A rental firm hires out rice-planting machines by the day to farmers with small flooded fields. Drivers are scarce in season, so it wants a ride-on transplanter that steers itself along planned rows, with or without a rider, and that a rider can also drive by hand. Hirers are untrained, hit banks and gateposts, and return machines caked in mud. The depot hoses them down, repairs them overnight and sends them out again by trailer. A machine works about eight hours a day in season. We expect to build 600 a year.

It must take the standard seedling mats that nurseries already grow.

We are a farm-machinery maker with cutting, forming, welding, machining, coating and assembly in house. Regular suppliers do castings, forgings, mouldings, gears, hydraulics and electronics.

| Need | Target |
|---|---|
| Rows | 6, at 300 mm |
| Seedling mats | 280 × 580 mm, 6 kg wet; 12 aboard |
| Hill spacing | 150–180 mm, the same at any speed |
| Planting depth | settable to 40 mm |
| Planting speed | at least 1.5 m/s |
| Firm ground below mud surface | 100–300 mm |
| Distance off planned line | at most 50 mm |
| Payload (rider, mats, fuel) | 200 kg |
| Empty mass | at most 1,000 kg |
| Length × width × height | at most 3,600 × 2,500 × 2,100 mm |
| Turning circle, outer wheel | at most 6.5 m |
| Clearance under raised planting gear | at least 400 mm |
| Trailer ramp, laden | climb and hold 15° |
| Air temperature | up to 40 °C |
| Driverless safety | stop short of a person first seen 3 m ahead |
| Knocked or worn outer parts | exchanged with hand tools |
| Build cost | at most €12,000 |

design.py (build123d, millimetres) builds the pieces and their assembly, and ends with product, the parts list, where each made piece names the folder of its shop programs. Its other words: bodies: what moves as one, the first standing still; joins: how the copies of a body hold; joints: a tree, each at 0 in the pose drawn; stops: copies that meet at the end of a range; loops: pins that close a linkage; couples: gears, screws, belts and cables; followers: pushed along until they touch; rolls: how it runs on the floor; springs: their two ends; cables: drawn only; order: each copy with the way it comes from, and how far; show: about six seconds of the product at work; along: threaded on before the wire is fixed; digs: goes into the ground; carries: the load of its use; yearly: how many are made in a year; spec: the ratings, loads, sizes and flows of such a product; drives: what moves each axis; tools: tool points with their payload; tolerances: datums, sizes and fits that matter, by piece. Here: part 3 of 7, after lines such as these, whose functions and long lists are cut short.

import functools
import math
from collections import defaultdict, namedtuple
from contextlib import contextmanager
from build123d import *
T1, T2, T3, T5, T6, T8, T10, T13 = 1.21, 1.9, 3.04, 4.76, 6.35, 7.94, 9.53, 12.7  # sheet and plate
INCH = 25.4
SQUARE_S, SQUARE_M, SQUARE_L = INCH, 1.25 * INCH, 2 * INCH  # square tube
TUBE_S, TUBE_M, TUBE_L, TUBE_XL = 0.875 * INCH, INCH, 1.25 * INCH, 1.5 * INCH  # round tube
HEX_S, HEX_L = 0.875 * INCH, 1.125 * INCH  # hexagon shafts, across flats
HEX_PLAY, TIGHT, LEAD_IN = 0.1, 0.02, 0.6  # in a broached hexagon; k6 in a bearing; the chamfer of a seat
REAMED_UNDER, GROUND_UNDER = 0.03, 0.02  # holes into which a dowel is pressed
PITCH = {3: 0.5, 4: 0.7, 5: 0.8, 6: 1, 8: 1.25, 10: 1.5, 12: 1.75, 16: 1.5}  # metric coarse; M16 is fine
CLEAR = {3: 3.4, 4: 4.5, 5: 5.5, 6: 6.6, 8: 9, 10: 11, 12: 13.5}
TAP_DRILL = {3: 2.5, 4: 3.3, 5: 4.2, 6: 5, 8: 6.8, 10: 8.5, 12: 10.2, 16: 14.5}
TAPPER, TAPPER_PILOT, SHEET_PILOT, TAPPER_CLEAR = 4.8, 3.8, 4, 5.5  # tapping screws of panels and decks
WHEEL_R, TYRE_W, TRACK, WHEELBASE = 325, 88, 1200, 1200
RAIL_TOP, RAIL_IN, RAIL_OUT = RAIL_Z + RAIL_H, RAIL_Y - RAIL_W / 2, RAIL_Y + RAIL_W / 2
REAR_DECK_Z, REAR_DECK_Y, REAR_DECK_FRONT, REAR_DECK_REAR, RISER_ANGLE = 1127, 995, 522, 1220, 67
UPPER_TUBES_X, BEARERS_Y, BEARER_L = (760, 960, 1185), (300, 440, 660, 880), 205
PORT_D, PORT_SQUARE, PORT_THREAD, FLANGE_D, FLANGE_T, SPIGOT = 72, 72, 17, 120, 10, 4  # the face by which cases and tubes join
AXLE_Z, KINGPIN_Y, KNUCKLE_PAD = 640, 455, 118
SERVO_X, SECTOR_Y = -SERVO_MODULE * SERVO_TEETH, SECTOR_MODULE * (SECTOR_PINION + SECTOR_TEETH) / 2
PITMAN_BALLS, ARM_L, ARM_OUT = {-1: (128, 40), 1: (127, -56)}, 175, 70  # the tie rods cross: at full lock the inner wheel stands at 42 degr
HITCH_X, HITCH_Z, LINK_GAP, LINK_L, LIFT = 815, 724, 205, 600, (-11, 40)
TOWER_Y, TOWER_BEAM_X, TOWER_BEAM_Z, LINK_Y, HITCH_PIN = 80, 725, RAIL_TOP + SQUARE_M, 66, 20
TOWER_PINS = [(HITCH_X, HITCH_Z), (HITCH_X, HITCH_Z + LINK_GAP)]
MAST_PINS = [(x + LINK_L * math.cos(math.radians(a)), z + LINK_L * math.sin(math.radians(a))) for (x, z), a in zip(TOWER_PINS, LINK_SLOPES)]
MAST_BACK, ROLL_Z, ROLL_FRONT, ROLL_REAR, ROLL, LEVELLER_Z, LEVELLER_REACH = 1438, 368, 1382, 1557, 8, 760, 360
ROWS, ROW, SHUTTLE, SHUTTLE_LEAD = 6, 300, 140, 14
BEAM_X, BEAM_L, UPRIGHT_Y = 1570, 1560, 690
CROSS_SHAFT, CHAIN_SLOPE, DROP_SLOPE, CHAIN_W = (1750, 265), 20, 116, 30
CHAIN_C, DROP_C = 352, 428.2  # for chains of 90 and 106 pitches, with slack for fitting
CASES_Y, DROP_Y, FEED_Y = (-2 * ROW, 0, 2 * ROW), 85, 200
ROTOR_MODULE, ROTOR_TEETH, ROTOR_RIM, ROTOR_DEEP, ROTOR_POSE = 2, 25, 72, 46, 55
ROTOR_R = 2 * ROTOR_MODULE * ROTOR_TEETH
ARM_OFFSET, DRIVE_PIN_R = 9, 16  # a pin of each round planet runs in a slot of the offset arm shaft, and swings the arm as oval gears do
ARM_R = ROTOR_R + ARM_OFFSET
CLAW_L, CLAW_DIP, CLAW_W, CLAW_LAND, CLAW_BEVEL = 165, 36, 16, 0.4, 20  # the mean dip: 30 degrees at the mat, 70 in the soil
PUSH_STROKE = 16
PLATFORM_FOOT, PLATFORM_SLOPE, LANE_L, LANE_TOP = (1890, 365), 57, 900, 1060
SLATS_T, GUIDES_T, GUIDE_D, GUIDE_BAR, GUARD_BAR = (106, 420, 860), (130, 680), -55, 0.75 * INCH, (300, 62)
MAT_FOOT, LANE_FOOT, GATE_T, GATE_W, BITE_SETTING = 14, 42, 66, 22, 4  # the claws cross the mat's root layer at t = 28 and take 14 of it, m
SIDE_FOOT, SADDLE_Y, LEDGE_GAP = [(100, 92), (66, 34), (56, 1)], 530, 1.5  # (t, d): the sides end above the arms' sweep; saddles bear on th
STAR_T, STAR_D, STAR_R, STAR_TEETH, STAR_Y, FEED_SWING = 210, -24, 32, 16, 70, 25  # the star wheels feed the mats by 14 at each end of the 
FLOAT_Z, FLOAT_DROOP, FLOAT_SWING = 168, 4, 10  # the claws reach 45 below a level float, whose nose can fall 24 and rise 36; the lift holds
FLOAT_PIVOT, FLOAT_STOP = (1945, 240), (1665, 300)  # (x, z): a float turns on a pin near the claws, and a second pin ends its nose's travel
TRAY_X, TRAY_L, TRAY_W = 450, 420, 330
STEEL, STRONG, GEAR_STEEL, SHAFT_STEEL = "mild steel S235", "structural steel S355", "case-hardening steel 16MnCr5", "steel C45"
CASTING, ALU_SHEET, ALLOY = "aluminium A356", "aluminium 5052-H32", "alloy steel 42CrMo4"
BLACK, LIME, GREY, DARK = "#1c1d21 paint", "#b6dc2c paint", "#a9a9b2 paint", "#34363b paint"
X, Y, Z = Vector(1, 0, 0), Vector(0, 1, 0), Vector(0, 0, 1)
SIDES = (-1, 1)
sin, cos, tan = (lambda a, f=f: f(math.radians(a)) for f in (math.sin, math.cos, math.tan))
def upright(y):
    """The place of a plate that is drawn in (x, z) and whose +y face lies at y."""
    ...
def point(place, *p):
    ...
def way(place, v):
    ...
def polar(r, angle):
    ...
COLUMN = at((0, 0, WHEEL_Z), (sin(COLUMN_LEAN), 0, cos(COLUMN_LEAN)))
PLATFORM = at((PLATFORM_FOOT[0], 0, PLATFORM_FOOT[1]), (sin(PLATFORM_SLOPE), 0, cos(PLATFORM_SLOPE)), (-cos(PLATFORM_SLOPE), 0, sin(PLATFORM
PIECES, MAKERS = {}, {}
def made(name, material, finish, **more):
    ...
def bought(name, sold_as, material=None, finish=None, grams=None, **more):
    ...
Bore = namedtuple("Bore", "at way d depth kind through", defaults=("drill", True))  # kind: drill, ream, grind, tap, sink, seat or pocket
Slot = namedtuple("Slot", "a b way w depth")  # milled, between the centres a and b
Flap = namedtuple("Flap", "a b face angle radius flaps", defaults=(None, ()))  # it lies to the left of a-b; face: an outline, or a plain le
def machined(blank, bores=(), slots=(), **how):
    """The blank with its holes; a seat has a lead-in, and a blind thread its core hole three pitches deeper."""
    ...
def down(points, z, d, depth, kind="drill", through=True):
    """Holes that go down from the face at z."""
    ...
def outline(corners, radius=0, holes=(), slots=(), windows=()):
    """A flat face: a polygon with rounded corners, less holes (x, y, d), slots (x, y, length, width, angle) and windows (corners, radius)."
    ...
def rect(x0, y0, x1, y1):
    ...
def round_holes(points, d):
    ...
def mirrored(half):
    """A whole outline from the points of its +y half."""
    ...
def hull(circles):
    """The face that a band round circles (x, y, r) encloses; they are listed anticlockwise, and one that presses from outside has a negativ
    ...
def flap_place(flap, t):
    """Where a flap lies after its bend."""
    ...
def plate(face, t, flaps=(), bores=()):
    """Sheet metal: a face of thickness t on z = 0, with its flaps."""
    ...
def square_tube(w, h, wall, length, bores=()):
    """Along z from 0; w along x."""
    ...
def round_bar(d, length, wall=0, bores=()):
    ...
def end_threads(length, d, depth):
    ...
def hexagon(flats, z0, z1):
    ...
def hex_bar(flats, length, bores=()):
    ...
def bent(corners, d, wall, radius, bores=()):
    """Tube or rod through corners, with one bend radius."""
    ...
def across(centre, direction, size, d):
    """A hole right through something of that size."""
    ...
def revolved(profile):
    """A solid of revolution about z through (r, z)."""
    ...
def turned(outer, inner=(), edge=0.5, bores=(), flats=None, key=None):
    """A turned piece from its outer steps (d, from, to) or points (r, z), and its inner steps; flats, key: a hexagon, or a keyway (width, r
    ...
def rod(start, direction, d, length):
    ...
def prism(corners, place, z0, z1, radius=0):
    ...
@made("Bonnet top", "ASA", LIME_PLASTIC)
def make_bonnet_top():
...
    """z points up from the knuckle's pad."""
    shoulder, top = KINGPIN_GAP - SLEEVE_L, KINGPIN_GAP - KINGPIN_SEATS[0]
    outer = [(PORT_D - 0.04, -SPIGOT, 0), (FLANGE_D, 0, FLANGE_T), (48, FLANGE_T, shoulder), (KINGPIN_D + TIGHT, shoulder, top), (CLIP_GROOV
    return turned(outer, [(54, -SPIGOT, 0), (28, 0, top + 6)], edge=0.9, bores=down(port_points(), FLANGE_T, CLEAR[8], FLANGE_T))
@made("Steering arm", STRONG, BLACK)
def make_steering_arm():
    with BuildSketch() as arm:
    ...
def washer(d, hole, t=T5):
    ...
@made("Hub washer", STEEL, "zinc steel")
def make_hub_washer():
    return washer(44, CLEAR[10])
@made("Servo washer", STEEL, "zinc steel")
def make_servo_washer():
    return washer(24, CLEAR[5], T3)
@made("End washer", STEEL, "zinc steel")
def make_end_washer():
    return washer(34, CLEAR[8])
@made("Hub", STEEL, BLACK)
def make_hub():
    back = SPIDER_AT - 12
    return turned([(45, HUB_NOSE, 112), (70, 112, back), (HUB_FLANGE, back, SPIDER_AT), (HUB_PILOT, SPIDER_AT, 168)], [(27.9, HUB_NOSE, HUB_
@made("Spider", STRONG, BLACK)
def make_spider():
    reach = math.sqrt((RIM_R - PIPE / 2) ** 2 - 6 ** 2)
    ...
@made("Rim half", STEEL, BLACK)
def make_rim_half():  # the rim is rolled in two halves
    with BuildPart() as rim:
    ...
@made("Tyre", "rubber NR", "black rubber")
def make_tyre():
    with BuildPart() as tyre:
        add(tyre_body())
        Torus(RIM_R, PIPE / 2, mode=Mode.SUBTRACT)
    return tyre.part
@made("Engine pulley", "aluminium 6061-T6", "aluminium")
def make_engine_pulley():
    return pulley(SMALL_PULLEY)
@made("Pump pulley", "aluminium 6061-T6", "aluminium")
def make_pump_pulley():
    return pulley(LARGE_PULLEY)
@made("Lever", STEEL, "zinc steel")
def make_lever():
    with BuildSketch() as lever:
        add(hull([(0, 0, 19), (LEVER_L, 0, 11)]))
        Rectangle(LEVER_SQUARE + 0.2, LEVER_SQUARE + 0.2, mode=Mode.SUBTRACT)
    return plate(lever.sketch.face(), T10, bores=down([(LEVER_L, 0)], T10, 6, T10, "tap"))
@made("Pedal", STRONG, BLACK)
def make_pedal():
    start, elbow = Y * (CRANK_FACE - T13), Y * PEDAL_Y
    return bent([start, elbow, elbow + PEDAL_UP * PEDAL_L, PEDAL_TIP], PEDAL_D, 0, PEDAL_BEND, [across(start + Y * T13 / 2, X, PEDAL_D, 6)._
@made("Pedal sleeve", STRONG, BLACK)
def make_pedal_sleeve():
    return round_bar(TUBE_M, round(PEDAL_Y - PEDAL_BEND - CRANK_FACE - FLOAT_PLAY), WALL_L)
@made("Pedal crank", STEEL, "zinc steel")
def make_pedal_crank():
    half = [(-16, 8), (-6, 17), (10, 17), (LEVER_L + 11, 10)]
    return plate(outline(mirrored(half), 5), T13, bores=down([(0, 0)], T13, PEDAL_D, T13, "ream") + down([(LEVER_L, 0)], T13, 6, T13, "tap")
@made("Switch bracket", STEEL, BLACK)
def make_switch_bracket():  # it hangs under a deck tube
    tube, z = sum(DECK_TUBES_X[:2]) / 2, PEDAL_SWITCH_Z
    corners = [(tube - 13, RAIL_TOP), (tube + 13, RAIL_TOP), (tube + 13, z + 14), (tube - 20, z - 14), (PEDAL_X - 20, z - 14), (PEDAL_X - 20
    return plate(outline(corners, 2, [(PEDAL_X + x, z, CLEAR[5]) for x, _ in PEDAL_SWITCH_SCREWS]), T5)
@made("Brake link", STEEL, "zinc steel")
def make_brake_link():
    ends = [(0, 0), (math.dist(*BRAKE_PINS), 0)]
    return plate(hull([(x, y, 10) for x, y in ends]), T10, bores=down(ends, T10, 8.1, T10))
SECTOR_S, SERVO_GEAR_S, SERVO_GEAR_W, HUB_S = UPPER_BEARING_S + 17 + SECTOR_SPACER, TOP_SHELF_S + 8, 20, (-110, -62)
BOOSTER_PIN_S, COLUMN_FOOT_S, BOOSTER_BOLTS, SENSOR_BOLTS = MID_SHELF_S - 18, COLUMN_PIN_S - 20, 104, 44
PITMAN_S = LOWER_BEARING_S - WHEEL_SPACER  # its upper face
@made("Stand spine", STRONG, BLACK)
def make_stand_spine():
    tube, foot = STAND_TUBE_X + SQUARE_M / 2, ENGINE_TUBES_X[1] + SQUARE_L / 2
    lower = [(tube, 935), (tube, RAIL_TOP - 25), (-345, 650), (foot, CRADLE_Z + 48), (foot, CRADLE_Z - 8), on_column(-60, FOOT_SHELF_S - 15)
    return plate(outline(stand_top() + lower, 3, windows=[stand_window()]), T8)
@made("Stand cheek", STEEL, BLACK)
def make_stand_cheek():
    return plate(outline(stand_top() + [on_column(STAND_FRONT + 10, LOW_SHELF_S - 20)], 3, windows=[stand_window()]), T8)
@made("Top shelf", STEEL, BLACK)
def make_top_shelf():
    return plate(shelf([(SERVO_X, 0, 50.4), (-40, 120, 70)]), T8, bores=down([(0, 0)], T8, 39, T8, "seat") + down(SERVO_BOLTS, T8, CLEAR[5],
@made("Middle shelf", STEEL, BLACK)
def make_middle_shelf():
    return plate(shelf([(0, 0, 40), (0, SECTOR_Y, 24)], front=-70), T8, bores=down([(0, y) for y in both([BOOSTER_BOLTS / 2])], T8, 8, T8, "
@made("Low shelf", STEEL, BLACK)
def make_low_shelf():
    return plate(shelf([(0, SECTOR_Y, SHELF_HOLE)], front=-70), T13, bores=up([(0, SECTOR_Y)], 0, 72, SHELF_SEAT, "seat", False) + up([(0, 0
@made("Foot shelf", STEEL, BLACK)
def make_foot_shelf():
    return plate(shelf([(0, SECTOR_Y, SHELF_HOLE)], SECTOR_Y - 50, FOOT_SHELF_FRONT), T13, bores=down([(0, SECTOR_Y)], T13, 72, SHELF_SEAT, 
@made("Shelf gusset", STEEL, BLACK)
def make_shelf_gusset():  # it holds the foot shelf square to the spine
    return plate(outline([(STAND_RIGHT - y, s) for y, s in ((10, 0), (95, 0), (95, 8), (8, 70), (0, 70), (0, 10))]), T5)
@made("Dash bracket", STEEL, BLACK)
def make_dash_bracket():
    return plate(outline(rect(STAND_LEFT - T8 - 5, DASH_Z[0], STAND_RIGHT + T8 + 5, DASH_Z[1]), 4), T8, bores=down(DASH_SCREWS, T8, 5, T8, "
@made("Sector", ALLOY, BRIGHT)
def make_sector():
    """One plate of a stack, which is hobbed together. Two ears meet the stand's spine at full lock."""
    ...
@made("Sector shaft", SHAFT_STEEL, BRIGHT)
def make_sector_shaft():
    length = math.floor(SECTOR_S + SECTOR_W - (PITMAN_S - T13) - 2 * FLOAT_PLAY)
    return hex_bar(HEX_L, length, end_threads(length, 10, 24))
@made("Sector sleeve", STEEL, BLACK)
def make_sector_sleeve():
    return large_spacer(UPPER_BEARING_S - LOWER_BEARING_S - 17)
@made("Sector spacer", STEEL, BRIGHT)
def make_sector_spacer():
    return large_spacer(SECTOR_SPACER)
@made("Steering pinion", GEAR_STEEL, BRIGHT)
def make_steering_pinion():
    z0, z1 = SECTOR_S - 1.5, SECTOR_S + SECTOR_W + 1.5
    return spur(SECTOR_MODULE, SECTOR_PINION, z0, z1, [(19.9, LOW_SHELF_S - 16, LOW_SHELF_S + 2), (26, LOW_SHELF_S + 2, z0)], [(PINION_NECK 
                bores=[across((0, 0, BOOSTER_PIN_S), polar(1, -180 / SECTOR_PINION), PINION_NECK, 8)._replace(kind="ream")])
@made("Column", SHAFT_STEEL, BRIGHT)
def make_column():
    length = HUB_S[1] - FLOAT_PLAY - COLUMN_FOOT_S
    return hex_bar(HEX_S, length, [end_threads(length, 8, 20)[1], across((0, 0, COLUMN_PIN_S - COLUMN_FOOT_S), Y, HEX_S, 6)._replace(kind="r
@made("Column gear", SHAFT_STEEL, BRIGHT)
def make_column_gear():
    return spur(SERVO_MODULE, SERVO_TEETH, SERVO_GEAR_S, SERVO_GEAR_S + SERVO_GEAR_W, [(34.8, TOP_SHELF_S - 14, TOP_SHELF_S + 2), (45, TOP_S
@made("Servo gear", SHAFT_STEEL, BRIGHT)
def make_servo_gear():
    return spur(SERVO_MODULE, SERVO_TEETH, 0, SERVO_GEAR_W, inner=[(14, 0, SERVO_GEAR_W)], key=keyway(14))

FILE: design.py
@made("Column sleeve", STEEL, BLACK)
def make_column_sleeve():
    return small_spacer(HUB_S[0] - SERVO_GEAR_S - SERVO_GEAR_W)


@made("Pitman arm", STRONG, BLACK)
def make_pitman_arm():
    with BuildSketch() as arm:
        add(hull([(0, 0, 30), (*PITMAN_BALLS[1], 15), (*PITMAN_BALLS[-1], 15)]))
        RegularPolygon(HEX_L / 2 + 0.1, 6, major_radius=False, rotation=30, mode=Mode.SUBTRACT)
    return plate(arm.sketch.face(), T13, bores=down(PITMAN_BALLS.values(), T13, 12, T13, "tap"))


BALL_UP, ROD_END_L, ROD_END_IN = 16, 54, 20  # ball's centre above its arm; M12 rod end: to the stud's tip, and screwed in


def tie_rod_balls(s):
    """The left rod hangs under its arms, the right one lies over them."""
    (x, y), off = PITMAN_BALLS[s], s * (T13 / 2 + BALL_UP)
    return point(COLUMN, x, SECTOR_Y + y, PITMAN_S - T13 / 2 + off), Vector(-ARM_L, s * (KINGPIN_Y + ARM_OUT), WHEEL_R + KNUCKLE_PAD + FLANGE_T + T13 / 2 + off)


def tie_rod(s):
    inner, outer = tie_rod_balls(s)
    length = round((outer - inner).length - 2 * (ROD_END_L - ROD_END_IN))
    return round_bar(0.75 * INCH, length, 0, end_threads(length, 12, 28))


@made("Left tie rod", STEEL, BLACK)
def make_left_tie_rod():
    return tie_rod(-1)


@made("Right tie rod", STEEL, BLACK)
def make_right_tie_rod():
    return tie_rod(1)


# ================================================================ hitch
VALVE_BOLTS = [(860, 1005), (920, 1005)]
PIN_HOLE = HITCH_PIN + 0.3


@made("Tower plate", STRONG, BLACK)
def make_tower_plate():
    back, under = TOWER_BEAM_X + SQUARE_L / 2, REAR_DECK_Z - SQUARE_L
    corners = [(HITCH_X - 40, HITCH_Z - 38), (HITCH_X + 42, HITCH_Z - 38), (HITCH_X + 70, 900), (UPPER_TUBES_X[1] + 24, 1020), (UPPER_TUBES_X[1] + 24, under), (back - 12, under), (back - 12, TOWER_BEAM_Z + 84), (back, TOWER_BEAM_Z + 64), (back, RAIL_TOP - 20)]
    return plate(outline(corners, 4, round_holes(TOWER_PINS, PIN_HOLE)), T8, bores=down(VALVE_BOLTS, T8, 6, T8, "tap"))


@made("Link", STRONG, BLACK)
def make_link():
    with BuildSketch() as bar:
        with Locations((LINK_L / 2, 0)):
            SlotCenterToCenter(LINK_L, 50)
    return plate(bar.sketch.face(), T13, bores=down([(0, 0), (LINK_L, 0)], T13, 25, T13, "ream"))


@made("Link brace", STEEL, BLACK)
def make_link_brace():
    return square_tube(SQUARE_L, SQUARE_M, WALL_L, 2 * LINK_Y)


PIN_D, PIN_GRIP = HITCH_PIN - 0.1, 2 * (TOWER_Y + T8) + 0.6
PIN_END = PIN_GRIP + CLIP_SLOT[20] + 5


@made("Hitch pin", ALLOY, "zinc steel")
def make_hitch_pin():
    groove = PIN_GRIP + CLIP_SLOT[20]
    return turned([(28, -6, 0), (PIN_D, 0, PIN_GRIP), (CLIP_GROOVE[20], PIN_GRIP, groove), (PIN_D, groove, PIN_END)])


CYLINDER_EYE = 30


@made("Pin spacer", STEEL, "zinc steel")
def make_pin_spacer():
    return round_bar(TUBE_M, LINK_Y - CYLINDER_EYE / 2 - 1, 2.5)


ROLL_TUBE_D, ROLL_PIN, ROLL_BUSH, ROLL_FILLET, ROLL_ROOT = 2.25 * INCH, 40, 46, 2.5, 45  # the pin's root passes through both walls of the beam; 58 MPa at its fillet with twelve mats
MAST_FOOT = ROLL_REAR - 22


@made("Mast plate", STRONG, BLACK)
def make_mast_plate():
    front, top = MAST_PINS[0][0] - 35, MAST_PINS[1][1] + 34
    corners = [(front, ROLL_Z - 42), (MAST_FOOT, ROLL_Z - 42), (MAST_FOOT, ROLL_Z + 45), (MAST_BACK, 560), (MAST_BACK, top), (front, top)]
    return plate(outline(corners, 10, round_holes(MAST_PINS, PIN_HOLE)), T8)


@made("Roll plate", STRONG, BLACK)
def make_roll_plate():
    return plate(outline(rect(-TOWER_Y, -38, TOWER_Y, 38), 0, [(0, 0, ROLL_TUBE_D + 0.4)]), T8)


@made("Mast tie", STRONG, BLACK)
def make_mast_tie():
    return plate(outline(rect(-TOWER_Y, -22, TOWER_Y, 22)), T10, bores=down([(0, 0)], T10, 6, T10, "tap"))


FORK_W = 35


@made("Eye cheek", STRONG, BLACK)
def make_eye_cheek():  # it makes a fork for an eye of the roll actuator
    return plate(outline(mirrored([(-11, 5), (-5, 11), (10, 11)])), T5, [Flap((10, 11), (10, -11), FORK_W - 2 * T5, -90)], down([(0, 0)], T5, 8.1, T5))


@made("Roll tube", STRONG, BLACK)
def make_roll_tube():
    length = ROLL_REAR - ROLL_FRONT
    return turned([(ROLL_TUBE_D, 0, length)], [(ROLL_BUSH, 0, 32), (ROLL_PIN + 2, 32, length - 32), (ROLL_BUSH, length - 32, length)])


@made("Roll pin", STRONG, BLACK)
def make_roll_pin():
    """z points forward from the beam."""
    length, collar, r, tail = BEAM_X - ROLL_FRONT + 3.3, BEAM_X - ROLL_REAR - 3, (ROLL_PIN - 0.1) / 2, -BEAM_W - 6
    blank = turned([(ROLL_ROOT - 0.2, tail, 0), (58, 0, collar), (2 * r, collar, length)], bores=[end_threads(length, 10, 24)[1]])
    with BuildPart() as pin:
        add(blank)
        fillet(pin.edges().filter_by(GeomType.CIRCLE).filter_by_position(Axis.Z, collar - 0.1, collar + 0.1).sort_by(SortBy.RADIUS)[0], ROLL_FILLET)
    part = pin.part
    part.how = {**blank.how, "fillets": [(r, collar, ROLL_FILLET)]}
    return part


@made("Roll washer", STEEL, "zinc steel")
def make_roll_washer():
    return washer(56, CLEAR[10], T8)


BEAM_W, BEAM_H = 2 * INCH, 3 * INCH
BEAM_BACK, BEAM_TOP, BEAM_LOW = BEAM_X + BEAM_W, ROLL_Z + BEAM_H / 2, ROLL_Z - BEAM_H / 2
ROTOR_AT = tuple(a + b for a, b in zip(CROSS_SHAFT, polar(CHAIN_C, CHAIN_SLOPE)))
FEED_AT = tuple(a + b for a, b in zip(CROSS_SHAFT, polar(DROP_C, DROP_SLOPE)))
FEED_T, _, FEED_D = point(PLATFORM.inverse(), FEED_AT[0], 0, FEED_AT[1])
BRACE_AT, SCREW_JOURNAL, UNIT_BOLTS = (1413, 962), 20, 90
GATE_BOLTS, GATE_SEAT, GATE_STAY_Y, LEDGE_D = [(GATE_T, -55), (GATE_T, -82)], -38, -70, -LEDGE_GAP - T2  # (t, d)
BOSS_HOLES = [polar(34, 45 + 90 * k) for k in range(4)]


def on_platform(t, d):
    p = point(PLATFORM, t, 0, d)
    return p.X, p.Z


@made("Beam", STEEL, BLACK)
def make_beam():
    return square_tube(BEAM_W, BEAM_H, WALL_L, BEAM_L, [across((0, 0, BEAM_L / 2), X, BEAM_W, ROLL_ROOT)])


CASE_MIDDLE = tuple(a + b for a, b in zip(CROSS_SHAFT, polar(CHAIN_C / 2, CHAIN_SLOPE)))

def case_bracket(slope, tail=(), tail_holes=()):
    x, z = CROSS_SHAFT
    holes = [(x, z, 38), *tail_holes] + round_holes([(x + a, z + b) for a, b in (polar(34, slope + 45 + 90 * k) for k in range(4))], CLEAR[6])
    return plate(outline([(BEAM_BACK, BEAM_TOP - 5), (BEAM_BACK, BEAM_LOW + 5), (BEAM_BACK + 46, BEAM_LOW + 5), (x - 42, z - 40), (x + 42, z - 40), *tail, (x + 42, z + 42), (BEAM_BACK + 25, BEAM_TOP - 5)], 4, holes), T5)


@made("Case bracket", STEEL, BLACK)
def make_case_bracket():  # one on each side of a chain case; their tails carry the float's pivot
    (x, z), (mx, mz) = FLOAT_PIVOT, CASE_MIDDLE
    tail = [(x - 65, z + 22), (x - 20, z - 18), (x + 20, z - 18), (x + 40, z + 40), (mx + 12, mz + 16), (mx - 16, mz + 16)]
    return case_bracket(CHAIN_SLOPE, tail, [(x, z, COLLAR_D + 0.4), (mx, mz, CLEAR[6])])


@made("Drop bracket", STEEL, BLACK)
def make_drop_bracket():
    return case_bracket(DROP_SLOPE)


@made("Feed plate", STEEL, BLACK)
def make_feed_plate():
    x, z = FEED_AT
    corners = [(BEAM_X + 3, BEAM_TOP), (BEAM_BACK - 3, BEAM_TOP), (x + 56, z - 50), (x + 56, z + 56), (x - 56, z + 56), (x - 56, z - 56)]
    return plate(outline(corners, 3, [(x, z, 50)] + round_holes(port_points(x, z), CLEAR[8])), T8)


def gate_nose():
    return [on_platform(GATE_T - 18, GATE_BOLTS[1][1] - 22), on_platform(GATE_T - 18, GATE_SEAT)]


def gate_threads():
    return down([on_platform(*spot) for spot in GATE_BOLTS], T8, 8, T8, "tap")


def upright_plate(screw):
    """It carries both guide bars and the guide rail, and on the right the shuttle screw's end."""
    x, z = BRACE_AT
    feed = lambda t, d: on_platform(FEED_T + t, FEED_D + d)
    notch = [feed(12, -34), feed(12, 12), feed(-12, 12), feed(-12, -34)] if screw else []
    stars = [on_platform(STAR_T + t, d) for t, d in ((-42, GATE_SEAT), (-20, STAR_D - STAR_R - 5), (20, STAR_D - STAR_R - 5), (42, -34))]
    corners = [(BEAM_X + 3, BEAM_TOP), (BEAM_BACK + 8, BEAM_TOP), (BEAM_BACK + 8, 345), *gate_nose(), *stars,
               on_platform(GUIDES_T[1] + 110, -34), (x - 26, z + 20), (x - 26, z - 26), feed(62, -34), *notch, feed(-62, -34)]
    window = [(1625, 440), (1725, 420), on_platform(290, -90), (1630, 520)]
    holes = round_holes([feed(t, 0) for t in both([UNIT_BOLTS / 2])], CLEAR[10]) if screw else []
    return plate(outline(corners, 3, holes, windows=[(window, 12)]), T8, bores=down([on_platform(t, GUIDE_D) for t in GUIDES_T], T8, 23, T8, "ream") + gate_threads())


@made("Left upright", STEEL, BLACK)
def make_left_upright():
    return upright_plate(False)


@made("Right upright", STEEL, BLACK)
def make_right_upright():
    return upright_plate(True)


@made("Upright brace", STEEL, BLACK)
def make_upright_brace():
    return square_tube(SQUARE_M, SQUARE_M, WALL_S, 2 * UPRIGHT_Y)


@made("Leveller lug", STEEL, BLACK)
def make_leveller_lug():
    top = BRACE_AT[1] + 12 - LEVELLER_Z
    return plate(outline([(-11, -12), (11, -12), (11, 40), (40, top), (-40, top), (-11, 40)], 3), T10, bores=down([(0, 0)], T10, 6, T10, "tap"))


@made("Rail stay", STEEL, BLACK)
def make_rail_stay():  # it carries the middle of the guide rail
    corners = [(BEAM_BACK, BEAM_TOP - 5), (BEAM_BACK, BEAM_LOW + 8), *gate_nose(), on_platform(GATE_T + 22, GATE_SEAT), on_platform(GATE_T + 30, -85)]
    return plate(outline(corners, 3), T8, bores=gate_threads())


def rows():
    return [(k - (ROWS - 1) / 2) * ROW for k in range(ROWS)]


GATE_L = (ROWS + 1) * ROW - GATE_W


@made("Guide rail", STRONG, DARK)
def make_guide_rail():
    return square_tube(SQUARE_M, SQUARE_M, WALL_S, GATE_L)


@made("Ledge", STRONG, DARK)
def make_ledge():  # the mats stand on its lip, and the claws pass between two ledges
    half, bend = (ROW - GATE_W) / 2, MAT_FOOT + T2
    return plate(outline(rect(bend, -half, GATE_T + 10, half)), T2, [Flap((bend, -half), (bend, half), 26, 90)])


@made("Rail tab", STRONG, DARK)
def make_rail_tab():  # its slots set the bite
    slots = [(t, d, 2 * BITE_SETTING + CLEAR[8], CLEAR[8], 0) for t, d in GATE_BOLTS]
    return plate(outline(rect(GATE_T - 16, GATE_BOLTS[1][1] - 14, GATE_T + 16, LEDGE_D - SQUARE_M), 2, slots=slots), T8)


CHAIN_R, CHAIN_WALL, CHAIN_LUG_Y, QUILL_D, QUILL_AT = 43, 6, 49, 30, 12
BLADE_R, BLADE_T, BLADE_Y, BLADE_PIN_Y = 100, 4, 17.5, 29  # the tensioner's bow, and how near the middle it presses the chain's back


def chain_lugs(c, s):
    return [(x, s * CHAIN_LUG_Y) for x in (80, c - 80)]


def blade_angle(y, r):
    return math.degrees(math.acos((BLADE_Y + BLADE_R - y) / r))


def blade_pin(c, s):
    r = BLADE_R - BLADE_T / 2
    return c / 2 - r * sin(blade_angle(BLADE_PIN_Y, r)), s * BLADE_PIN_Y


def chain_case_half(c, stayed=False):
    """Turned over, it is its own mate: the lugs of one edge are tapped."""
    ends, dowels = [(0, 0), (c, 0)], [(c / 2, y) for y in both([CHAIN_LUG_Y])]
    with BuildSketch() as rim:
        with Locations((c / 2, 0)):
            SlotCenterToCenter(c, 2 * CHAIN_R)
    blank = pan(rim.sketch.face(), 16, CHAIN_WALL, chain_lugs(c, 1) + chain_lugs(c, -1) + dowels, (20, 12), [(x, y, 2 * CHAIN_R - 4, CHAIN_W) for x, y in ends] + [(c / 2, 0, 18, CHAIN_W)])
    bores = up(chain_lugs(c, 1), 0, CLEAR[6], 12) + up(chain_lugs(c, -1), 0, 6, 12, "tap") + up(dowels, 0, DOWEL_D, 12, "ream") + up([blade_pin(c, s) for s in SIDES], 10, 6.1, 3.2, "pocket", False)
    bores += up(ends, 10, 55, 15, "seat", False) + up(ends, 25, 46, CHAIN_W - 25, "pocket")
    return machined(blank, bores + down([(x + a, b) for x, _ in ends for a, b in BOSS_HOLES] + [(c / 2, 0)] * stayed, CHAIN_W, 6, 12, "tap", False), faces=[-Z, Z])


@made("Chain case half", CASTING, DARK)
def make_chain_case_half():
    return chain_case_half(CHAIN_C, True)


@made("Drop case half", CASTING, DARK)
def make_drop_case_half():
    return chain_case_half(DROP_C)


@made("Case cap", STEEL, BLACK)
def make_case_cap():
    with BuildSketch() as cap:
        Circle(41)
        with Locations(*BOSS_HOLES[::2]):
            Circle(CLEAR[6] / 2, mode=Mode.SUBTRACT)
    return plate(cap.sketch.face(), T5)


CROSS_Y, FEED_SOCKET_Y = CASES_Y[-1] + 25, FEED_Y + 85


@made("Cross shaft", SHAFT_STEEL, BRIGHT)
def make_cross_shaft():
    length = 2 * (CROSS_Y - FLOAT_PLAY)
    return hex_bar(HEX_S, length, end_threads(length, 8, 20))


@made("Feed shaft", SHAFT_STEEL, BRIGHT)
def make_feed_shaft():
    return hex_bar(HEX_S, FEED_SOCKET_Y - (DROP_Y - CHAIN_W) - 2 * FLOAT_PLAY)


ROTOR_END, ROTOR_FLOOR, COVER_BOSS, COVER_NOSE = ROTOR_RIM + ROTOR_DEEP, 22, 14, 24
ROTOR_GEARS, END_PLAY = (ROTOR_RIM + 1, ROTOR_RIM + 11), 0.3
ROTOR_LUGS = [(x, y) for x in both([80]) for y in both([46])]
AXLE_PIN, ARM_SHAFT_D, SUN_NECK, ROTOR_SEAL, TRACK_D, TRACK_W, CAM_PIN_R = 10, 16, 55, 68, 60, 10, 18
AXLE_POSITION = 0.02  # the zone for the bores of the idler axles
DRIVE_PIN_WAY = CHAIN_SLOPE + 20.5 * 360 / ROTOR_TEETH  # the planets keep this bearing, which their teeth set


@made("Rotor shaft", SHAFT_STEEL, BRIGHT)
def make_rotor_shaft():
    length = 2 * (ROTOR_END - FLOAT_PLAY)
    return hex_bar(HEX_S, length, end_threads(length, 8, 20))


@made("Rotor spacer", STEEL, BRIGHT)
def make_rotor_spacer():
    return small_spacer(ROTOR_RIM + ROTOR_FLOOR - 25)


def rotor_rim():
    return hull([(-ARM_R, 0, 38), (0, 0, 44), (ARM_R, 0, 38), (0, 0, 44)])


def on_rotor(r):
    return [(x, 0) for x in both([r])]


@made("Rotor case", CASTING, DARK)
def make_rotor_case():
    arms, idlers, back, hub, thrust = on_rotor(ARM_R), on_rotor(ROTOR_R / 2), ROTOR_FLOOR + 5, ROTOR_DEEP - ROTOR_FLOOR, ROTOR_GEARS[1] - ROTOR_RIM + END_PLAY
    blank = pan(rotor_rim(), back, 5, ROTOR_LUGS, (21, 12), [(0, 0, 48, ROTOR_DEEP)] + [(x, y, 50, ROTOR_DEEP) for x, y in arms], [(x, y, 18, thrust - 1.5) for x, y in idlers])
    bores = up(ROTOR_LUGS, 0, 6, 12, "tap") + up(arms, ROTOR_FLOOR, 20, hub, "ream") + down(on_rotor(ARM_R - CAM_PIN_R), ROTOR_DEEP, 5, hub, "ream") + up([(0, 0)], ROTOR_FLOOR, 21.5, hub)
    drilled = machined(blank, bores + up(idlers, thrust - 1.5, 20, 1.5, "pocket", False) + up(idlers, thrust, AXLE_PIN, back - thrust, "ream"), faces=[-Z, Z], flats=HEX_S)
    with BuildPart() as case:
        add(drilled)
        add(hexagon(HEX_S + HEX_PLAY, 0, ROTOR_DEEP), mode=Mode.SUBTRACT)
    part = case.part
    part.how = drilled.how
    return part


@made("Rotor cover", CASTING, DARK)
def make_rotor_cover():
    """It carries the gears' axles, and a lip seal that runs on the sun's neck."""
    axles = on_rotor(ROTOR_R / 2) + on_rotor(ROTOR_R)
    blank = pan(rotor_rim(), 9, 0, ROTOR_LUGS, (21, 7), [(0, 0, 80, COVER_NOSE)] + [(x, y, 26, COVER_BOSS) for x, y in axles])
    bores = down(ROTOR_LUGS, 7, CLEAR[6], 7) + up(axles, 0, AXLE_PIN - REAMED_UNDER, COVER_BOSS, "ream") + up([(0, 0)], 0, SUN_NECK + 3, COVER_NOSE - 8, "pocket") + down([(0, 0)], COVER_NOSE, ROTOR_SEAL, 8, "seat", False)
    return machined(blank, bores, faces=[-Z, Z])


@made("Sun gear", SHAFT_STEEL, BRIGHT)
def make_sun_gear():
    relief = ROTOR_GEARS[0] - 15
    below = [(45.9, CHAIN_W - 3, CHAIN_W), (82, CHAIN_W, CHAIN_W + 5), (SUN_NECK, CHAIN_W + 5, relief), (44, relief, ROTOR_GEARS[0])]
    return spur(ROTOR_MODULE, ROTOR_TEETH, *ROTOR_GEARS, below, inner=[(36, CHAIN_W - 3, ROTOR_GEARS[1])], bores=up(BOSS_HOLES[::2], CHAIN_W, CLEAR[6], 5))


@made("Rotor gear", SHAFT_STEEL, BRIGHT)
def make_rotor_gear():
    """An idler; with a drive pin in its hole, a planet."""
    low, (z0, z1) = ROTOR_RIM + END_PLAY, ROTOR_GEARS
    return spur(ROTOR_MODULE, ROTOR_TEETH, z0, z1, [(20, low, z0)], inner=[(AXLE_PIN + 0.1, low, z1)], edge=0.2, bores=down([(-DRIVE_PIN_R, 0)], z1, 8 - GROUND_UNDER, z1 - z0, "grind"))


ARM_FROM, ARM_PIN_AT, ARM_END, DISC_FACE, DISC_BACK = ROTOR_END + 1, 169, 176, ROTOR_GEARS[1] + END_PLAY, ROTOR_RIM + ROTOR_FLOOR - 1 - END_PLAY
ARM_JOURNAL = ARM_SHAFT_D - 0.04


@made("Arm shaft", GEAR_STEEL, BRIGHT)
def make_arm_shaft():
    slot = Slot((DRIVE_PIN_R + ARM_OFFSET + 12, 0, DISC_FACE), (DRIVE_PIN_R - ARM_OFFSET - 0.5, 0, DISC_FACE), Z, 8.1, 6)
    return machined(turned([(60, DISC_FACE, DISC_BACK), (ARM_JOURNAL, DISC_BACK, ARM_END)]), [across((0, 0, ARM_PIN_AT), X, ARM_SHAFT_D, 5)._replace(kind="ream")], [slot])


@made("Seal track", "stainless steel 420", "stainless steel")
def make_seal_track():
    return turned([(TRACK_D, 0, TRACK_W)], [(20, 0, TRACK_W)], bores=down([(-CAM_PIN_R, 0)], TRACK_W, 5, TRACK_W, "ream"))


# In an arm x runs to the claw's tip, and y is up on the right side. The push rod is drawn back.
ROD_D, ROD_Y, ROD_Z, FOLLOWER_X, FOLLOWER_D = 10, -16, ROW / 2 - ARM_FROM, -27, 6
SPRING_X, SPRING_L, SPRING_FREE, SPRING_D, SPRING_WIRE, SPRING_COILS = 5, 26, 57, 13.5, 1.3, 11  # 45 N drawn back, 22 N at the buffer
ROD_JOURNAL, ROD_COLLAR, COLLAR_T, BUFFER_T, GLAND_IN = ROD_D - 0.06, SPRING_X + SPRING_L, 4, 3, 8
ROD_TAIL, ROD_TIP, BEAK = FOLLOWER_X - 7, CLAW_L - 25, ROD_COLLAR + COLLAR_T + PUSH_STROKE + BUFFER_T + GLAND_IN
CLAW_SEAT, CLAW_HEEL, CLAW_SCREWS, CLAW_SETTING, CUP_R, CUP_DEEP, BEAK_DEEP = 5, 25, (34, 51), 3, 43, 22, 43
CAM_DROP, CAM_RISE = 150, (40, -60)  # from the rotor's outward line; the follower runs clockwise


@made("Push cam", ALLOY, BRIGHT)
def make_push_cam():
    """It draws the rod back on the way up, and lets it fly as the claw reaches its depth."""
    high, low = (round(math.hypot(x, ROD_Y) - FOLLOWER_D / 2, 2) for x in (FOLLOWER_X, FOLLOWER_X + PUSH_STROKE + 0.5))
    start, end = CAM_RISE
    with BuildSketch() as cam:
        with BuildLine():
            ThreePointArc(polar(high, CAM_DROP), polar(high, 180), polar(high, end))
            ThreePointArc(polar(high, end), polar((high + low) / 2, (start + end) / 2), polar(low, start))
            ThreePointArc(polar(low, start), polar(low, 90), polar(low, CAM_DROP))
            Line(polar(low, CAM_DROP), polar(high, CAM_DROP))
        make_face()
    return plate(cam.sketch.face(), T6, bores=down([(0, 0)], T6, 20, T6, "grind") + down([(-CAM_PIN_R, 0)], T6, 5, T6, "grind"))


def arm_casting(s):
    """A cup over the cam, and a beak for the push rod."""
    tail, under, over = ROD_TAIL - 10, ROD_Y - 13, CLAW_SEAT + 3
    corners = [(tail, ROD_Y - 10), (-10, under), (BEAK + 4, under), (BEAK + 4, over), (5, over), (tail, ROD_Y + 10)]
    with BuildPart() as beak:
        extrude(outline([(x, s * y) for x, y in corners], 4), amount=BEAK_DEEP, dir=Z, taper=DRAFT)
    return pan(disc(CUP_R), CUP_DEEP, outside=[(0, 0, 32, ARM_END - ARM_FROM)], pads=[beak.part])


def planting_arm(s):
    with BuildPart() as arm:
        add(arm_casting(s))
        split(bisect_by=Plane.YZ.offset(BEAK), keep=Keep.BOTTOM)
    on_rod, floor, cutter = lambda x, z=ROD_Z: (x, s * ROD_Y, z), 16, 0.75 * INCH
    bores = up([(0, 0)], 0, 75, 8, "seat", False) + up([(0, 0)], 8, 71, floor - 8, "pocket", False) + up([(0, 0)], floor, ARM_SHAFT_D, ARM_END - ARM_FROM - floor, "ream")
    bores += [Bore(on_rod(BEAK), -X, 16, GLAND_IN + 2, "tap", False), Bore(on_rod(BEAK), -X, TAP_DRILL[16], BEAK - SPRING_X, "pocket", False), Bore(on_rod(SPRING_X), -X, ROD_D, SPRING_X - ROD_TAIL + 2, "ream", False),
              across((0, 0, ARM_PIN_AT - ARM_FROM), polar(1, s * (CLAW_DIP - DRIVE_PIN_WAY)), 32, 5)._replace(kind="ream"), *[Bore((x, s * CLAW_SEAT, ROD_Z), -Y * s, 5, 8, "tap", False) for x in CLAW_SCREWS]]
    slots = [Slot(on_rod(FOLLOWER_X - 0.8, floor), on_rod(FOLLOWER_X + PUSH_STROKE + 1, floor), Z, INCH / 4, ROD_Z - floor - 3),
             Slot(*[(x, s * (CLAW_SEAT + cutter / 2), BEAK_DEEP) for x in (BEAK + 16, CLAW_HEEL - CLAW_SETTING)], -Z, cutter, BEAK_DEEP - CUP_DEEP - 0.5)]
    return machined(arm.part, bores, slots, faces=[-Z, Z, X])


@made("Left planting arm", CASTING, "aluminium")
def make_left_planting_arm():
    return planting_arm(-1)


@made("Right planting arm", CASTING, "aluminium")
def make_right_planting_arm():
    return planting_arm(1)


@made("Push rod", "stainless steel 420", "stainless steel")
def make_push_rod():
    return turned([(ROD_JOURNAL, ROD_TAIL, ROD_COLLAR), (14, ROD_COLLAR, ROD_COLLAR + COLLAR_T), (ROD_JOURNAL, ROD_COLLAR + COLLAR_T, ROD_TIP)], edge=0.3,
                  bores=[across((0, 0, FOLLOWER_X), X, ROD_D, FOLLOWER_D - GROUND_UNDER)._replace(kind="grind"), Bore((0, 0, ROD_TIP), -Z, 5, 9, "tap", False)])


@made("Push spring", "spring steel", "bright steel")
def make_push_spring():
    return ring(SPRING_D, SPRING_D - 2 * SPRING_WIRE, 0, SPRING_L)


@made("Pusher", "stainless steel 420", "stainless steel")
def make_pusher():
    """It strips the block off the claw, in whose slot its tongue runs."""
    under = CLAW_SEAT - ROD_Y - 0.4
    return plate(outline(mirrored([(-7, 4), (-4, 7), (under, 7), (under, 3.2), (under + T3, 3.2)]), 0, [(0, 0, CLEAR[5])]), T3)


@made("Claw", "stainless steel 420", "stainless steel")
def make_claw():
    """A fork with two ground tips, which cut a block out of the mat."""
    half, run = CLAW_W / 2, (T3 - CLAW_LAND) / tan(CLAW_BEVEL)
    blank = plate(outline(mirrored([(CLAW_HEEL, half), (CLAW_L, half), (CLAW_L, half - 3), (CLAW_L - 30, half - 4.5), (CLAW_L - 56, half - 4.5)]), 0,
                          slots=[(x, 0, 2 * CLAW_SETTING + CLEAR[5], CLEAR[5], 0) for x in CLAW_SCREWS]), T3)
    with BuildPart() as claw:
        add(blank)
        add(prism([(CLAW_L, CLAW_LAND), (CLAW_L, T3), (CLAW_L - run, T3)], upright(0), -CLAW_W, CLAW_W), mode=Mode.SUBTRACT)
    part = claw.part
    part.how = blank.how
    return part


PLATFORM_Y = ROWS * ROW / 2 + 1


@made("Slat", STEEL, BLACK)
def make_slat():
    return square_tube(SQUARE_S, SQUARE_S, 1.5, 2 * PLATFORM_Y, [Bore((0, SQUARE_S / 2, PLATFORM_Y + y), -Y, SHEET_PILOT, 2.5) for y in rows()])


def bar_places():
    return [(t, GUIDE_D) for t in GUIDES_T] + [GUARD_BAR]


def platform_side(s):
    """Drawn in (t, d); its edge is turned outward. It passes over the guide rail and the feed track."""
    (foot, high), top, rail, track = SIDE_FOOT[0], LANE_TOP - 60, GATE_T + 24, STAR_D - 34
    notch = [(STAR_T + a * t, d) for a, wide in zip(SIDES, (50, RETURN_BACK + 8)) for t, d in [(wide + 10, -76), (wide, track), (12, track), (12, STAR_D + 12)][::-a]]
    corners = [*SIDE_FOOT, (rail, 1), (rail, -56), (110, -76), *notch, (720, -76), (880, -32), (top, -10), (top, 30), (top - 170, high)]
    holes = round_holes([(t, s * d) for t, d in bar_places()], CLEAR[8]) + round_holes([(STAR_T + t, s * STAR_D) for t in both([UNIT_BOLTS / 2])], CLEAR[10])
    return plate(outline([(t, s * d) for t, d in corners], 0, holes), T3, [Flap(*[(foot, s * high), (top - 170, s * high)][::s], 24, 90)])


@made("Left platform side", STEEL, LIME)
def make_left_platform_side():
    return platform_side(-1)


@made("Right platform side", STEEL, LIME)
def make_right_platform_side():
    return platform_side(1)


def saddle(corners, t):
    """Drawn in (t, d): it hangs under the slats, and its fork stands on a guide bar."""
    width = GUIDE_BAR + 0.2
    return plate(outline(corners, 0, slots=[(t, GUIDE_D - 20, 40 + width, width, 90)]), T5)


@made("Lower saddle", STEEL, BLACK)
def make_lower_saddle():
    slat, t, half = SLATS_T[0], GUIDES_T[0], SQUARE_S / 2
    return saddle([(slat - 10, -SQUARE_S), (t - 22, GUIDE_D - 14), (t + 24, GUIDE_D - 14), (t + 24, GUIDE_D + 20), (slat + half + 8, -5), (slat + half, -5), (slat + half, -SQUARE_S)], t)


@made("Upper saddle", STEEL, BLACK)
def make_upper_saddle():
    low, high, t = SLATS_T[1] - 10, SLATS_T[2] + 10, GUIDES_T[1]
    return saddle([(low, -SQUARE_S), (low, -45), (t - 24, GUIDE_D - 14), (t + 24, GUIDE_D - 14), (t + 50, -48), (high, -42), (high, -SQUARE_S), (high - 40, -SQUARE_S), (t + 60, -5), (t - 60, -5), (low + 40, -SQUARE_S)], t)


@made("Guide bar", SHAFT_STEEL, "chrome")
def make_guide_bar():
    return round_bar(GUIDE_BAR, 2 * PLATFORM_Y, 0, end_threads(2 * PLATFORM_Y, 8, 20))


@made("Mat bar", STEEL, BLACK)
def make_mat_bar():
    return round_bar(GUIDE_BAR, 2 * PLATFORM_Y, 0, end_threads(2 * PLATFORM_Y, 8, 20))


@made("Mat holder", STEEL, BLACK)
def make_mat_holder():  # it keeps the mat down on a star wheel
    (t, d), wire, low = GUARD_BAR, INCH / 4, 32
    high = d - (GUIDE_BAR + wire) / 2
    return bent([(t, 45, high), (t, 0, high), (t - 35, 0, high), (t - 70, 0, low), (SLATS_T[0], 0, low)], wire, 0, 15)


STAR_SHAFT_Y, STAR_STUB_L, SPRAG_Y, FEED_PIN_R, FEED_TRACK_R = 870, 86, 946, 56, 40


@made("Star shaft", STRONG, BLACK)
def make_star_shaft():
    return round_bar(TUBE_XL, 2 * STAR_SHAFT_Y, WALL_S)


@made("Star stub", STRONG, BLACK)
def make_star_stub():
    return turned([(TUBE_XL - 2 * WALL_S - 0.2, -15, 0), (37, 0, 4), (SCREW_JOURNAL + TIGHT, 4, STAR_STUB_L)])


@made("Star wheel", STEEL, BLACK)
def make_star_wheel():
    pitch = 360 / STAR_TEETH
    return plate(outline([polar(r, pitch * (k + share)) for k in range(STAR_TEETH) for r, share in ((STAR_R, -0.08), (STAR_R, 0.08), (STAR_R - 7, 0.35), (STAR_R - 7, 0.65))], 0, [(0, 0, TUBE_XL + 0.2)]), T3)


@made("Feed collar", STEEL, "zinc steel")
def make_feed_collar():  # on a one-way bearing, with a pin that runs in the feed track
    r = FEED_TRACK_R - 2
    return turned([(2 * r, -7, 7)], [(47 - 0.03, -7, 7)], bores=[Bore((r, 0, 0), -X, 8 - REAMED_UNDER, 15, "ream")])


FEED_FLANK, RETURN_BACK = 4.3, 56  # from the pin's axis to a flank, and to the return bar's back


@made("Feed track", STRONG, BLACK)
def make_feed_track():
    """Drawn in (t, y) from the collar's pin at mid-stroke; a ramp at each end swings the collar."""
    swung, low = FEED_TRACK_R * tan(FEED_SWING) - FEED_FLANK, -FEED_FLANK - BITE_SETTING
    ramps = mirrored([(low, SHUTTLE - 29), (swung, SHUTTLE), (swung, SHUTTLE + 22)])
    return plate(outline([(-36, SHUTTLE + 22), (-36, UPRIGHT_Y + T8 - SPRAG_Y), (30, UPRIGHT_Y + T8 - SPRAG_Y), *ramps], 2), T6)


RETURN_D, RETURN_LEG = STAR_D - FEED_TRACK_R - T6 - 1 - T5, (712, 752)  # its underside; its leg, from y to y


@made("Return bar", STEEL, DARK)
def make_return_bar():
    """Drawn like the feed track, under which it lies. It swings the collar back, and as it is part of the guide rail, the feed grows and shrinks with the bite."""
    (inner, outer), foot = [y - SPRAG_Y for y in RETURN_LEG], GATE_T + SQUARE_M / 2 + 2 * T5 - STAR_T
    ramps = mirrored([(FEED_FLANK, SHUTTLE - 50), (33, SHUTTLE - 6), (33, SHUTTLE + 8)])
    face = outline([(foot, inner), (foot, outer), (FEED_FLANK, outer), *ramps, (RETURN_BACK, SHUTTLE + 8), (RETURN_BACK, inner)])
    return plate(face, T5, [Flap((foot, inner), (foot, outer), LEDGE_D - 10 - RETURN_D - 2 * T5, -90)])


@made("Lane", ALU_SHEET, DARK)
def make_lane():
    half, start = ROW / 2 - 0.5 - 2 * T1, 70
    face = outline(mirrored([(LANE_FOOT, half - 4), (start, half - 4), (start, half), (LANE_L, half)]), slots=[(STAR_T, y, 52, 8, 0) for y in both([STAR_Y])])
    return plate(face, T1, [Flap((start, half), (LANE_L, half), 34, 90), Flap((LANE_L, -half), (start, -half), 34, 90)], down([(t, 0) for t in SLATS_T], T1, SHEET_PILOT, T1, "sink"))


@made("Lane extension", ALU_SHEET, LIME)
def make_lane_extension():
    half, start = ROW / 2 - 14, SLATS_T[-1] - 25
    face = outline(rect(start, -half, LANE_TOP, half), slots=[(LANE_L + 55, y, 80, 16, 0) for y in range(-112, 113, 32)])
    return plate(face, T2, [Flap((LANE_TOP, half), (LANE_TOP, -half), 30, -90, 4)], down([(SLATS_T[-1], 0)], T2, SHEET_PILOT, T2, "sink"))


NUT_Y, NUT_W, NUT_BOLTS, NUT_FLOAT = 470, 40, 64, 1.25  # the nut floats on two shoulder screws, and takes only the push along its screw


@made("Shuttle bracket", STEEL, BLACK)
def make_shuttle_bracket():
    t, d = FEED_T, FEED_D
    gap, half = 16 + NUT_FLOAT, NUT_BOLTS / 2 + 16
    fork = [(t + gap, d - 16), (t + gap, d + gap), (t - gap, d + gap), (t - gap, d - 16)]
    corners = [(SLATS_T[1] - 11, -SQUARE_S), (SLATS_T[1] + 11, -SQUARE_S), (t + half, d + 35), (t + half, d - 16), *fork, (t - half, d - 16), (t - half, d + 35)]
    return plate(outline(corners, 2, round_holes([(t + k, d) for k in both([NUT_BOLTS / 2])], 8 + 2 * NUT_FLOAT)), T10)


FLOAT_SOLE, FLOAT_DECK, FLOAT_WALL, FLOAT_W, FLOAT_TAIL_W, FLOAT_UPTURN = 20, 8, 4, 400, 88, 25  # below and above its widest line; the sole levels a row on each side
FLOAT_NOSE, FLOAT_KNEE, FLOAT_WAIST, FLOAT_TAIL = 1585, 1700, (1800, 1875), 2180
FLOAT_NOTCH, NOSE_GUIDE_Y = [(1670, 70), (FLOAT_NOSE, 100)], -85  # (x, y): a rear tyre enters the nose's notch when the unit is lifted and rolled, and the guide stands beside it
FLOAT_BOW = Pos(FLOAT_KNEE, 0, 0) * Rot(0, FLOAT_UPTURN, 0) * Pos(-FLOAT_KNEE, 0, 0)
RIVET_NUT_HOLE, RIVET_NUT_HEAD = 9, 1.5
SHOE_L, SHOE_PLAY, SHOE_SCREWS = 100, 0.5, [(x, y) for x in (-36, 36) for y in (-11, 11)]
SHOE_HALF = CHAIN_W - SHOE_PLAY - 2 * T3
NOSE_GUIDE_L, NOSE_GUIDE_SCREWS = 64, [(x, y) for x in (-20, 20) for y in (-24, -54)]
SHOE_ON_FLOAT = Pos(FLOAT_PIVOT[0], 0, FLOAT_DECK + RIVET_NUT_HEAD)
GUIDE_ON_FLOAT = FLOAT_BOW * Pos(FLOAT_KNEE - 50, NOSE_GUIDE_Y - T5, FLOAT_DECK + RIVET_NUT_HEAD)
COLLAR_D, COLLAR_L, COLLAR_RIM, SENSOR_OFF = 16, 8, 2.3, 39


def float_place(rise, y=0):
    """Where a float lies when its nose has risen by that angle from its stop."""
    x, z = FLOAT_PIVOT
    return Pos(x, y, z) * Rot(0, rise - FLOAT_DROOP, 0) * Pos(-x, 0, FLOAT_Z + FLOAT_SOLE - z)


def float_body(inset):
    """A broad sole with an upturned, notched nose, and a narrow tail that runs between the rotors."""
    half, tail, mitre = FLOAT_W / 2, FLOAT_TAIL_W / 2, Plane((FLOAT_KNEE, 0, 0), z_dir=(cos(FLOAT_UPTURN / 2), 0, -sin(FLOAT_UPTURN / 2)))
    with BuildSketch() as plan:
        add(outline(mirrored([*FLOAT_NOTCH, (FLOAT_NOSE, 0.75 * half), (FLOAT_NOSE + 65, half), (FLOAT_WAIST[0], half), (FLOAT_WAIST[1], tail), (FLOAT_TAIL, tail)]), 26))
        if inset:
            offset(amount=-inset)
    with BuildPart() as straight:
        extrude(plan.sketch, amount=FLOAT_SOLE - inset, dir=-Z, taper=20)
        fillet(straight.edges().group_by(Axis.Z)[0], 12 - inset)
        extrude(plan.sketch, amount=FLOAT_DECK - inset, dir=Z, taper=15)
        fillet(straight.edges().group_by(Axis.Z)[-1], 7 - inset)
    with BuildPart() as hull_:
        add([straight.part.split(mitre, Keep.TOP), (FLOAT_BOW * straight.part).split(mitre, Keep.BOTTOM)])
    return hull_.part


@made("Float", "HDPE", "#d5d7d8 plastic")
def make_float():
    seats = [(place, spot) for place, spots in ((SHOE_ON_FLOAT, SHOE_SCREWS), (GUIDE_ON_FLOAT, NOSE_GUIDE_SCREWS)) for spot in spots]
    return hollow(float_body, FLOAT_WALL, [Bore(point(place, *spot, -RIVET_NUT_HEAD), way(place, -Z), RIVET_NUT_HOLE, FLOAT_WALL + 1) for place, spot in seats])


@made("Float leg", STEEL, BLACK)
def make_float_leg():  # it carries the pin that ends the nose's travel
    x, z = FLOAT_STOP
    return plate(outline([(BEAM_X + 5, BEAM_LOW), (BEAM_X + 5, BEAM_LOW - 14), (x - 12, z - 15), (x + 15, z - 15), (x + 15, z + 15), (BEAM_BACK - 5, BEAM_LOW - 6), (BEAM_BACK - 5, BEAM_LOW)], 2, [(x, z, 8.4)]), T5)


@made("Float shoe", STEEL, BLACK)
def make_float_shoe():
    height, half = FLOAT_PIVOT[1] - (float_place(FLOAT_DROOP) * SHOE_ON_FLOAT).position.Z - 2 * T3, SHOE_L / 2
    side = outline([(0, 0), (SHOE_L, 0), (SHOE_L, 14), (half + 16, height + 14), (half - 16, height + 14), (0, 14)], 0, [(half, height, 8.4)])
    return plate(outline(rect(-half, -SHOE_HALF, half, SHOE_HALF), 0, round_holes(SHOE_SCREWS, CLEAR[6])), T3, [Flap((-s * half, s * SHOE_HALF), (s * half, s * SHOE_HALF), side, 90) for s in SIDES])


@made("Nose guide", STEEL, BLACK)
def make_nose_guide():  # it stands on a float's nose, and the leg's pin runs in its slot
    half = NOSE_GUIDE_L / 2
    flank = Flap((-half, 0), (half, 0), None, 90)
    top, foot = [point((float_place(rise) * GUIDE_ON_FLOAT * flap_place(flank, T5)).inverse(), FLOAT_STOP[0], NOSE_GUIDE_Y + T5, FLOAT_STOP[1]) for rise in (0, FLOAT_SWING)]
    middle, along = (top + foot) / 2, (top - foot).normalized()
    aside = along.cross(Z) * 19
    corners = [(0, 0), (NOSE_GUIDE_L, 0), (NOSE_GUIDE_L, 20), *[(p.X, p.Y) for p in (top + along * 19 + aside, top + along * 19 - aside, top - aside)], (0, 20)]
    slot = (middle.X, middle.Y, (top - foot).length + COLLAR_D + 0.1, COLLAR_D + 2.6, math.degrees(math.atan2(along.Y, along.X)))
    return plate(outline(rect(-half, -66, half, 0), 0, round_holes(NOSE_GUIDE_SCREWS, CLEAR[6])), T5, [flank._replace(face=outline(corners, slots=[slot]))])


@made("Pivot collar", "stainless steel 420", "stainless steel")
def make_pivot_collar():
    return turned([(COLLAR_D, 0, COLLAR_L - COLLAR_RIM), (24, COLLAR_L - COLLAR_RIM, COLLAR_L)], [(8.2, 0, COLLAR_L)], edge=0.3)


@made("Sensor bracket", STEEL, BLACK)
def make_sensor_bracket():  # it holds the depth sensor on the middle float's pivot
    return plate(outline(rect(-30, -18, 30, 24), 0, [(0, 0, 25)]), T5, [Flap((-30, 24), (30, 24), SENSOR_OFF - 2 * T5, -90)], down([(x, 0) for x in both([SENSOR_BOLTS / 2])], T5, 4, T5, "tap"))


# ================================================================ trays and control box
BATTERY, BATTERY_AT, BATTERY_LEDGE, BATTERY_BOLT_Y = (238, 129, 205), (TRAY_L / 2, 125), 19, 98
BOARD_L, BOARD_W, BOARD_T, BOARD_UP = 140, 100, 1.6, 10
BOARD_HOLES = [(a * (BOARD_L / 2 - 5), s * (BOARD_W / 2 - 5)) for a in SIDES for s in SIDES] + [(a * 49, 0) for a in SIDES]
TERMINALS = {  # the board's sockets: x, y, the gland that their cable leaves by, and its hole there
    "computer": (-58, -31, 0, 1), "clutch": (-45, -31, 0, 0), "brake": (-37, -31, 0, 2), "panel": (-57, -13, 1, 1), "stop": (-43, -13, 1, 0), "speed": (-58, 13, 1, 2), "angle": (-60, 31, 2, 2), "lamps": (-43, 13, 2, 1), "engine": (-43, 31, 2, 0),
    "valve": (44, -31, 0, 0), "levelling": (58, -31, 0, 1), "side clutches": (44, -13, 0, 2), "servo": (58, -13, 1, 1), "relay": (54, 11, 1, 0), "rear stop": (62, 11, 1, 2), "supply": (62, 29, 2, None)}
BOX_AT, CONTROL_L, CONTROL_W, CONTROL_H, CONTROL_WALL = (115, 225), 196, 150, 58, 4
CONTROL_BOLTS, LID_SCREWS = [(0, y) for y in both([CONTROL_W / 2 + 10])], [(x, y) for x in both([CONTROL_L / 2 - 7]) for y in both([CONTROL_W / 2 - 7])]
GLANDS, GLAND_Z, GLAND_WAYS = [-42, 0, 42], 32, [polar(4.5, 90 + 120 * k) for k in range(3)]
UNITS = {"Navigation computer": ((110, 70), (150, 90, 48)), "Servo drive": ((315, 75), (130, 85, 55)), "Inertial unit": ((315, 175), (60, 50, 28)), "Main relay": ((332, 260), (76, 44, 52)),
         "Stop receiver": ((342, 308), (100, 40, 40))}


def unit_bolts(name):
    (x, y), (length, _, _) = UNITS[name]
    return [(x + a * (length / 2 + 9), y) for a in SIDES]


def tray(bores):
    return plate(outline(rect(0, 0, TRAY_L, TRAY_W)), T6, [Flap((0, 8), (0, TRAY_W), 36, -90), Flap((TRAY_L, TRAY_W), (TRAY_L, 8), 36, -90)], bores)


BATTERY_BOLTS = [(BATTERY_AT[0], BATTERY_AT[1] + s * BATTERY_BOLT_Y) for s in SIDES]


@made("Battery tray", STEEL, BLACK)
def make_battery_tray():
    return tray(down(BATTERY_BOLTS, T6, 6, T6, "tap"))


@made("Control tray", STEEL, BLACK)
def make_control_tray():
    return tray(down([p for name in UNITS for p in unit_bolts(name)] + [(BOX_AT[0] + x, BOX_AT[1] + y) for x, y in CONTROL_BOLTS], T6, 5, T6, "tap"))


@made("Battery clamp", STEEL, BLACK)
def make_battery_clamp():
    """A frame round the battery that bears on its ledges."""
    half_l, half_w = BATTERY[0] / 2 + STRAP_PLAY, BATTERY[1] / 2 + STRAP_PLAY
    top, t, legs = hat(BATTERY[0] + 32, BATTERY[1] / 2 + 16, BATTERY_LEDGE, 26, T2, foot_holes=[(0, BATTERY_BOLT_Y, CLEAR[6])])
    with BuildSketch() as frame:
        add(top)
        RectangleRounded(2 * half_l, 2 * half_w, 6, mode=Mode.SUBTRACT)
    return plate(frame.sketch.face(), t, legs)


@made("Control board", "FR4", "green plastic")
def make_control_board():
    with BuildPart() as board:
        extrude(outline(rect(-BOARD_L / 2, -BOARD_W / 2, BOARD_L / 2, BOARD_W / 2), 0, round_holes(BOARD_HOLES, 3.2)), amount=BOARD_T)
    return board.part

# ================================================================ standard parts
# Every screw that has no lock nut goes in with medium thread locker.
ZINC, BLACKENED = "zinc steel", "blackened steel"
HEX_HEADS = {6: (10, 4), 8: (13, 5.3), 10: (16, 6.4), 12: (18, 7.5)}  # ISO 4017: across flats, height
SOCKET_HEADS = {4: (7, 3), 5: (8.5, 4), 6: (10, 5), 8: (13, 6)}  # ISO 4762: diameter, key
NUTS = {8: (6.8, 9.2), 10: (8.4, 11.4), 12: (10.8, 14.4)}  # ISO 7040: hexagon, whole height
WELD_NUTS = {5: (10, 4), 8: (14, 6.5)}  # DIN 929: across flats, height


def joined(*solids, less=()):
    with BuildPart() as unit:
        add(list(solids))
        if less:
            add(list(less), mode=Mode.SUBTRACT)
    return unit.part


def ring(outer, inner, z0, z1):
    return revolved(rect(inner / 2, z0, outer / 2, z1))

def stocked(name, sold_as, maker, *entry, **more):
    if name not in PIECES:
        bought(name, sold_as, *entry, **more)(maker)
    return name


def thread(start, direction, d, length, male=False, pitch=None):
    return {"male": male, "d": d, "pitch": pitch or PITCH[d], "from": list(Vector(start)), "to": list(Vector(start) + Vector(direction) * length)}


def bolt(d, length):
    flats, height = HEX_HEADS[d]
    return stocked(f"Bolt M{d}x{length}", f"ISO4017 M{d}x{length}", lambda: joined(hexagon(flats, 0, height), rod((0, 0, 0), -Z, d, length)))


def screw(d, length):
    head, key = SOCKET_HEADS[d]
    return stocked(f"Screw M{d}x{length}", f"ISO4762 M{d}x{length}", lambda: joined(ring(head, 0, 0, d), ring(d, 0, -length, 0), less=[hexagon(key, d / 2, d)]))
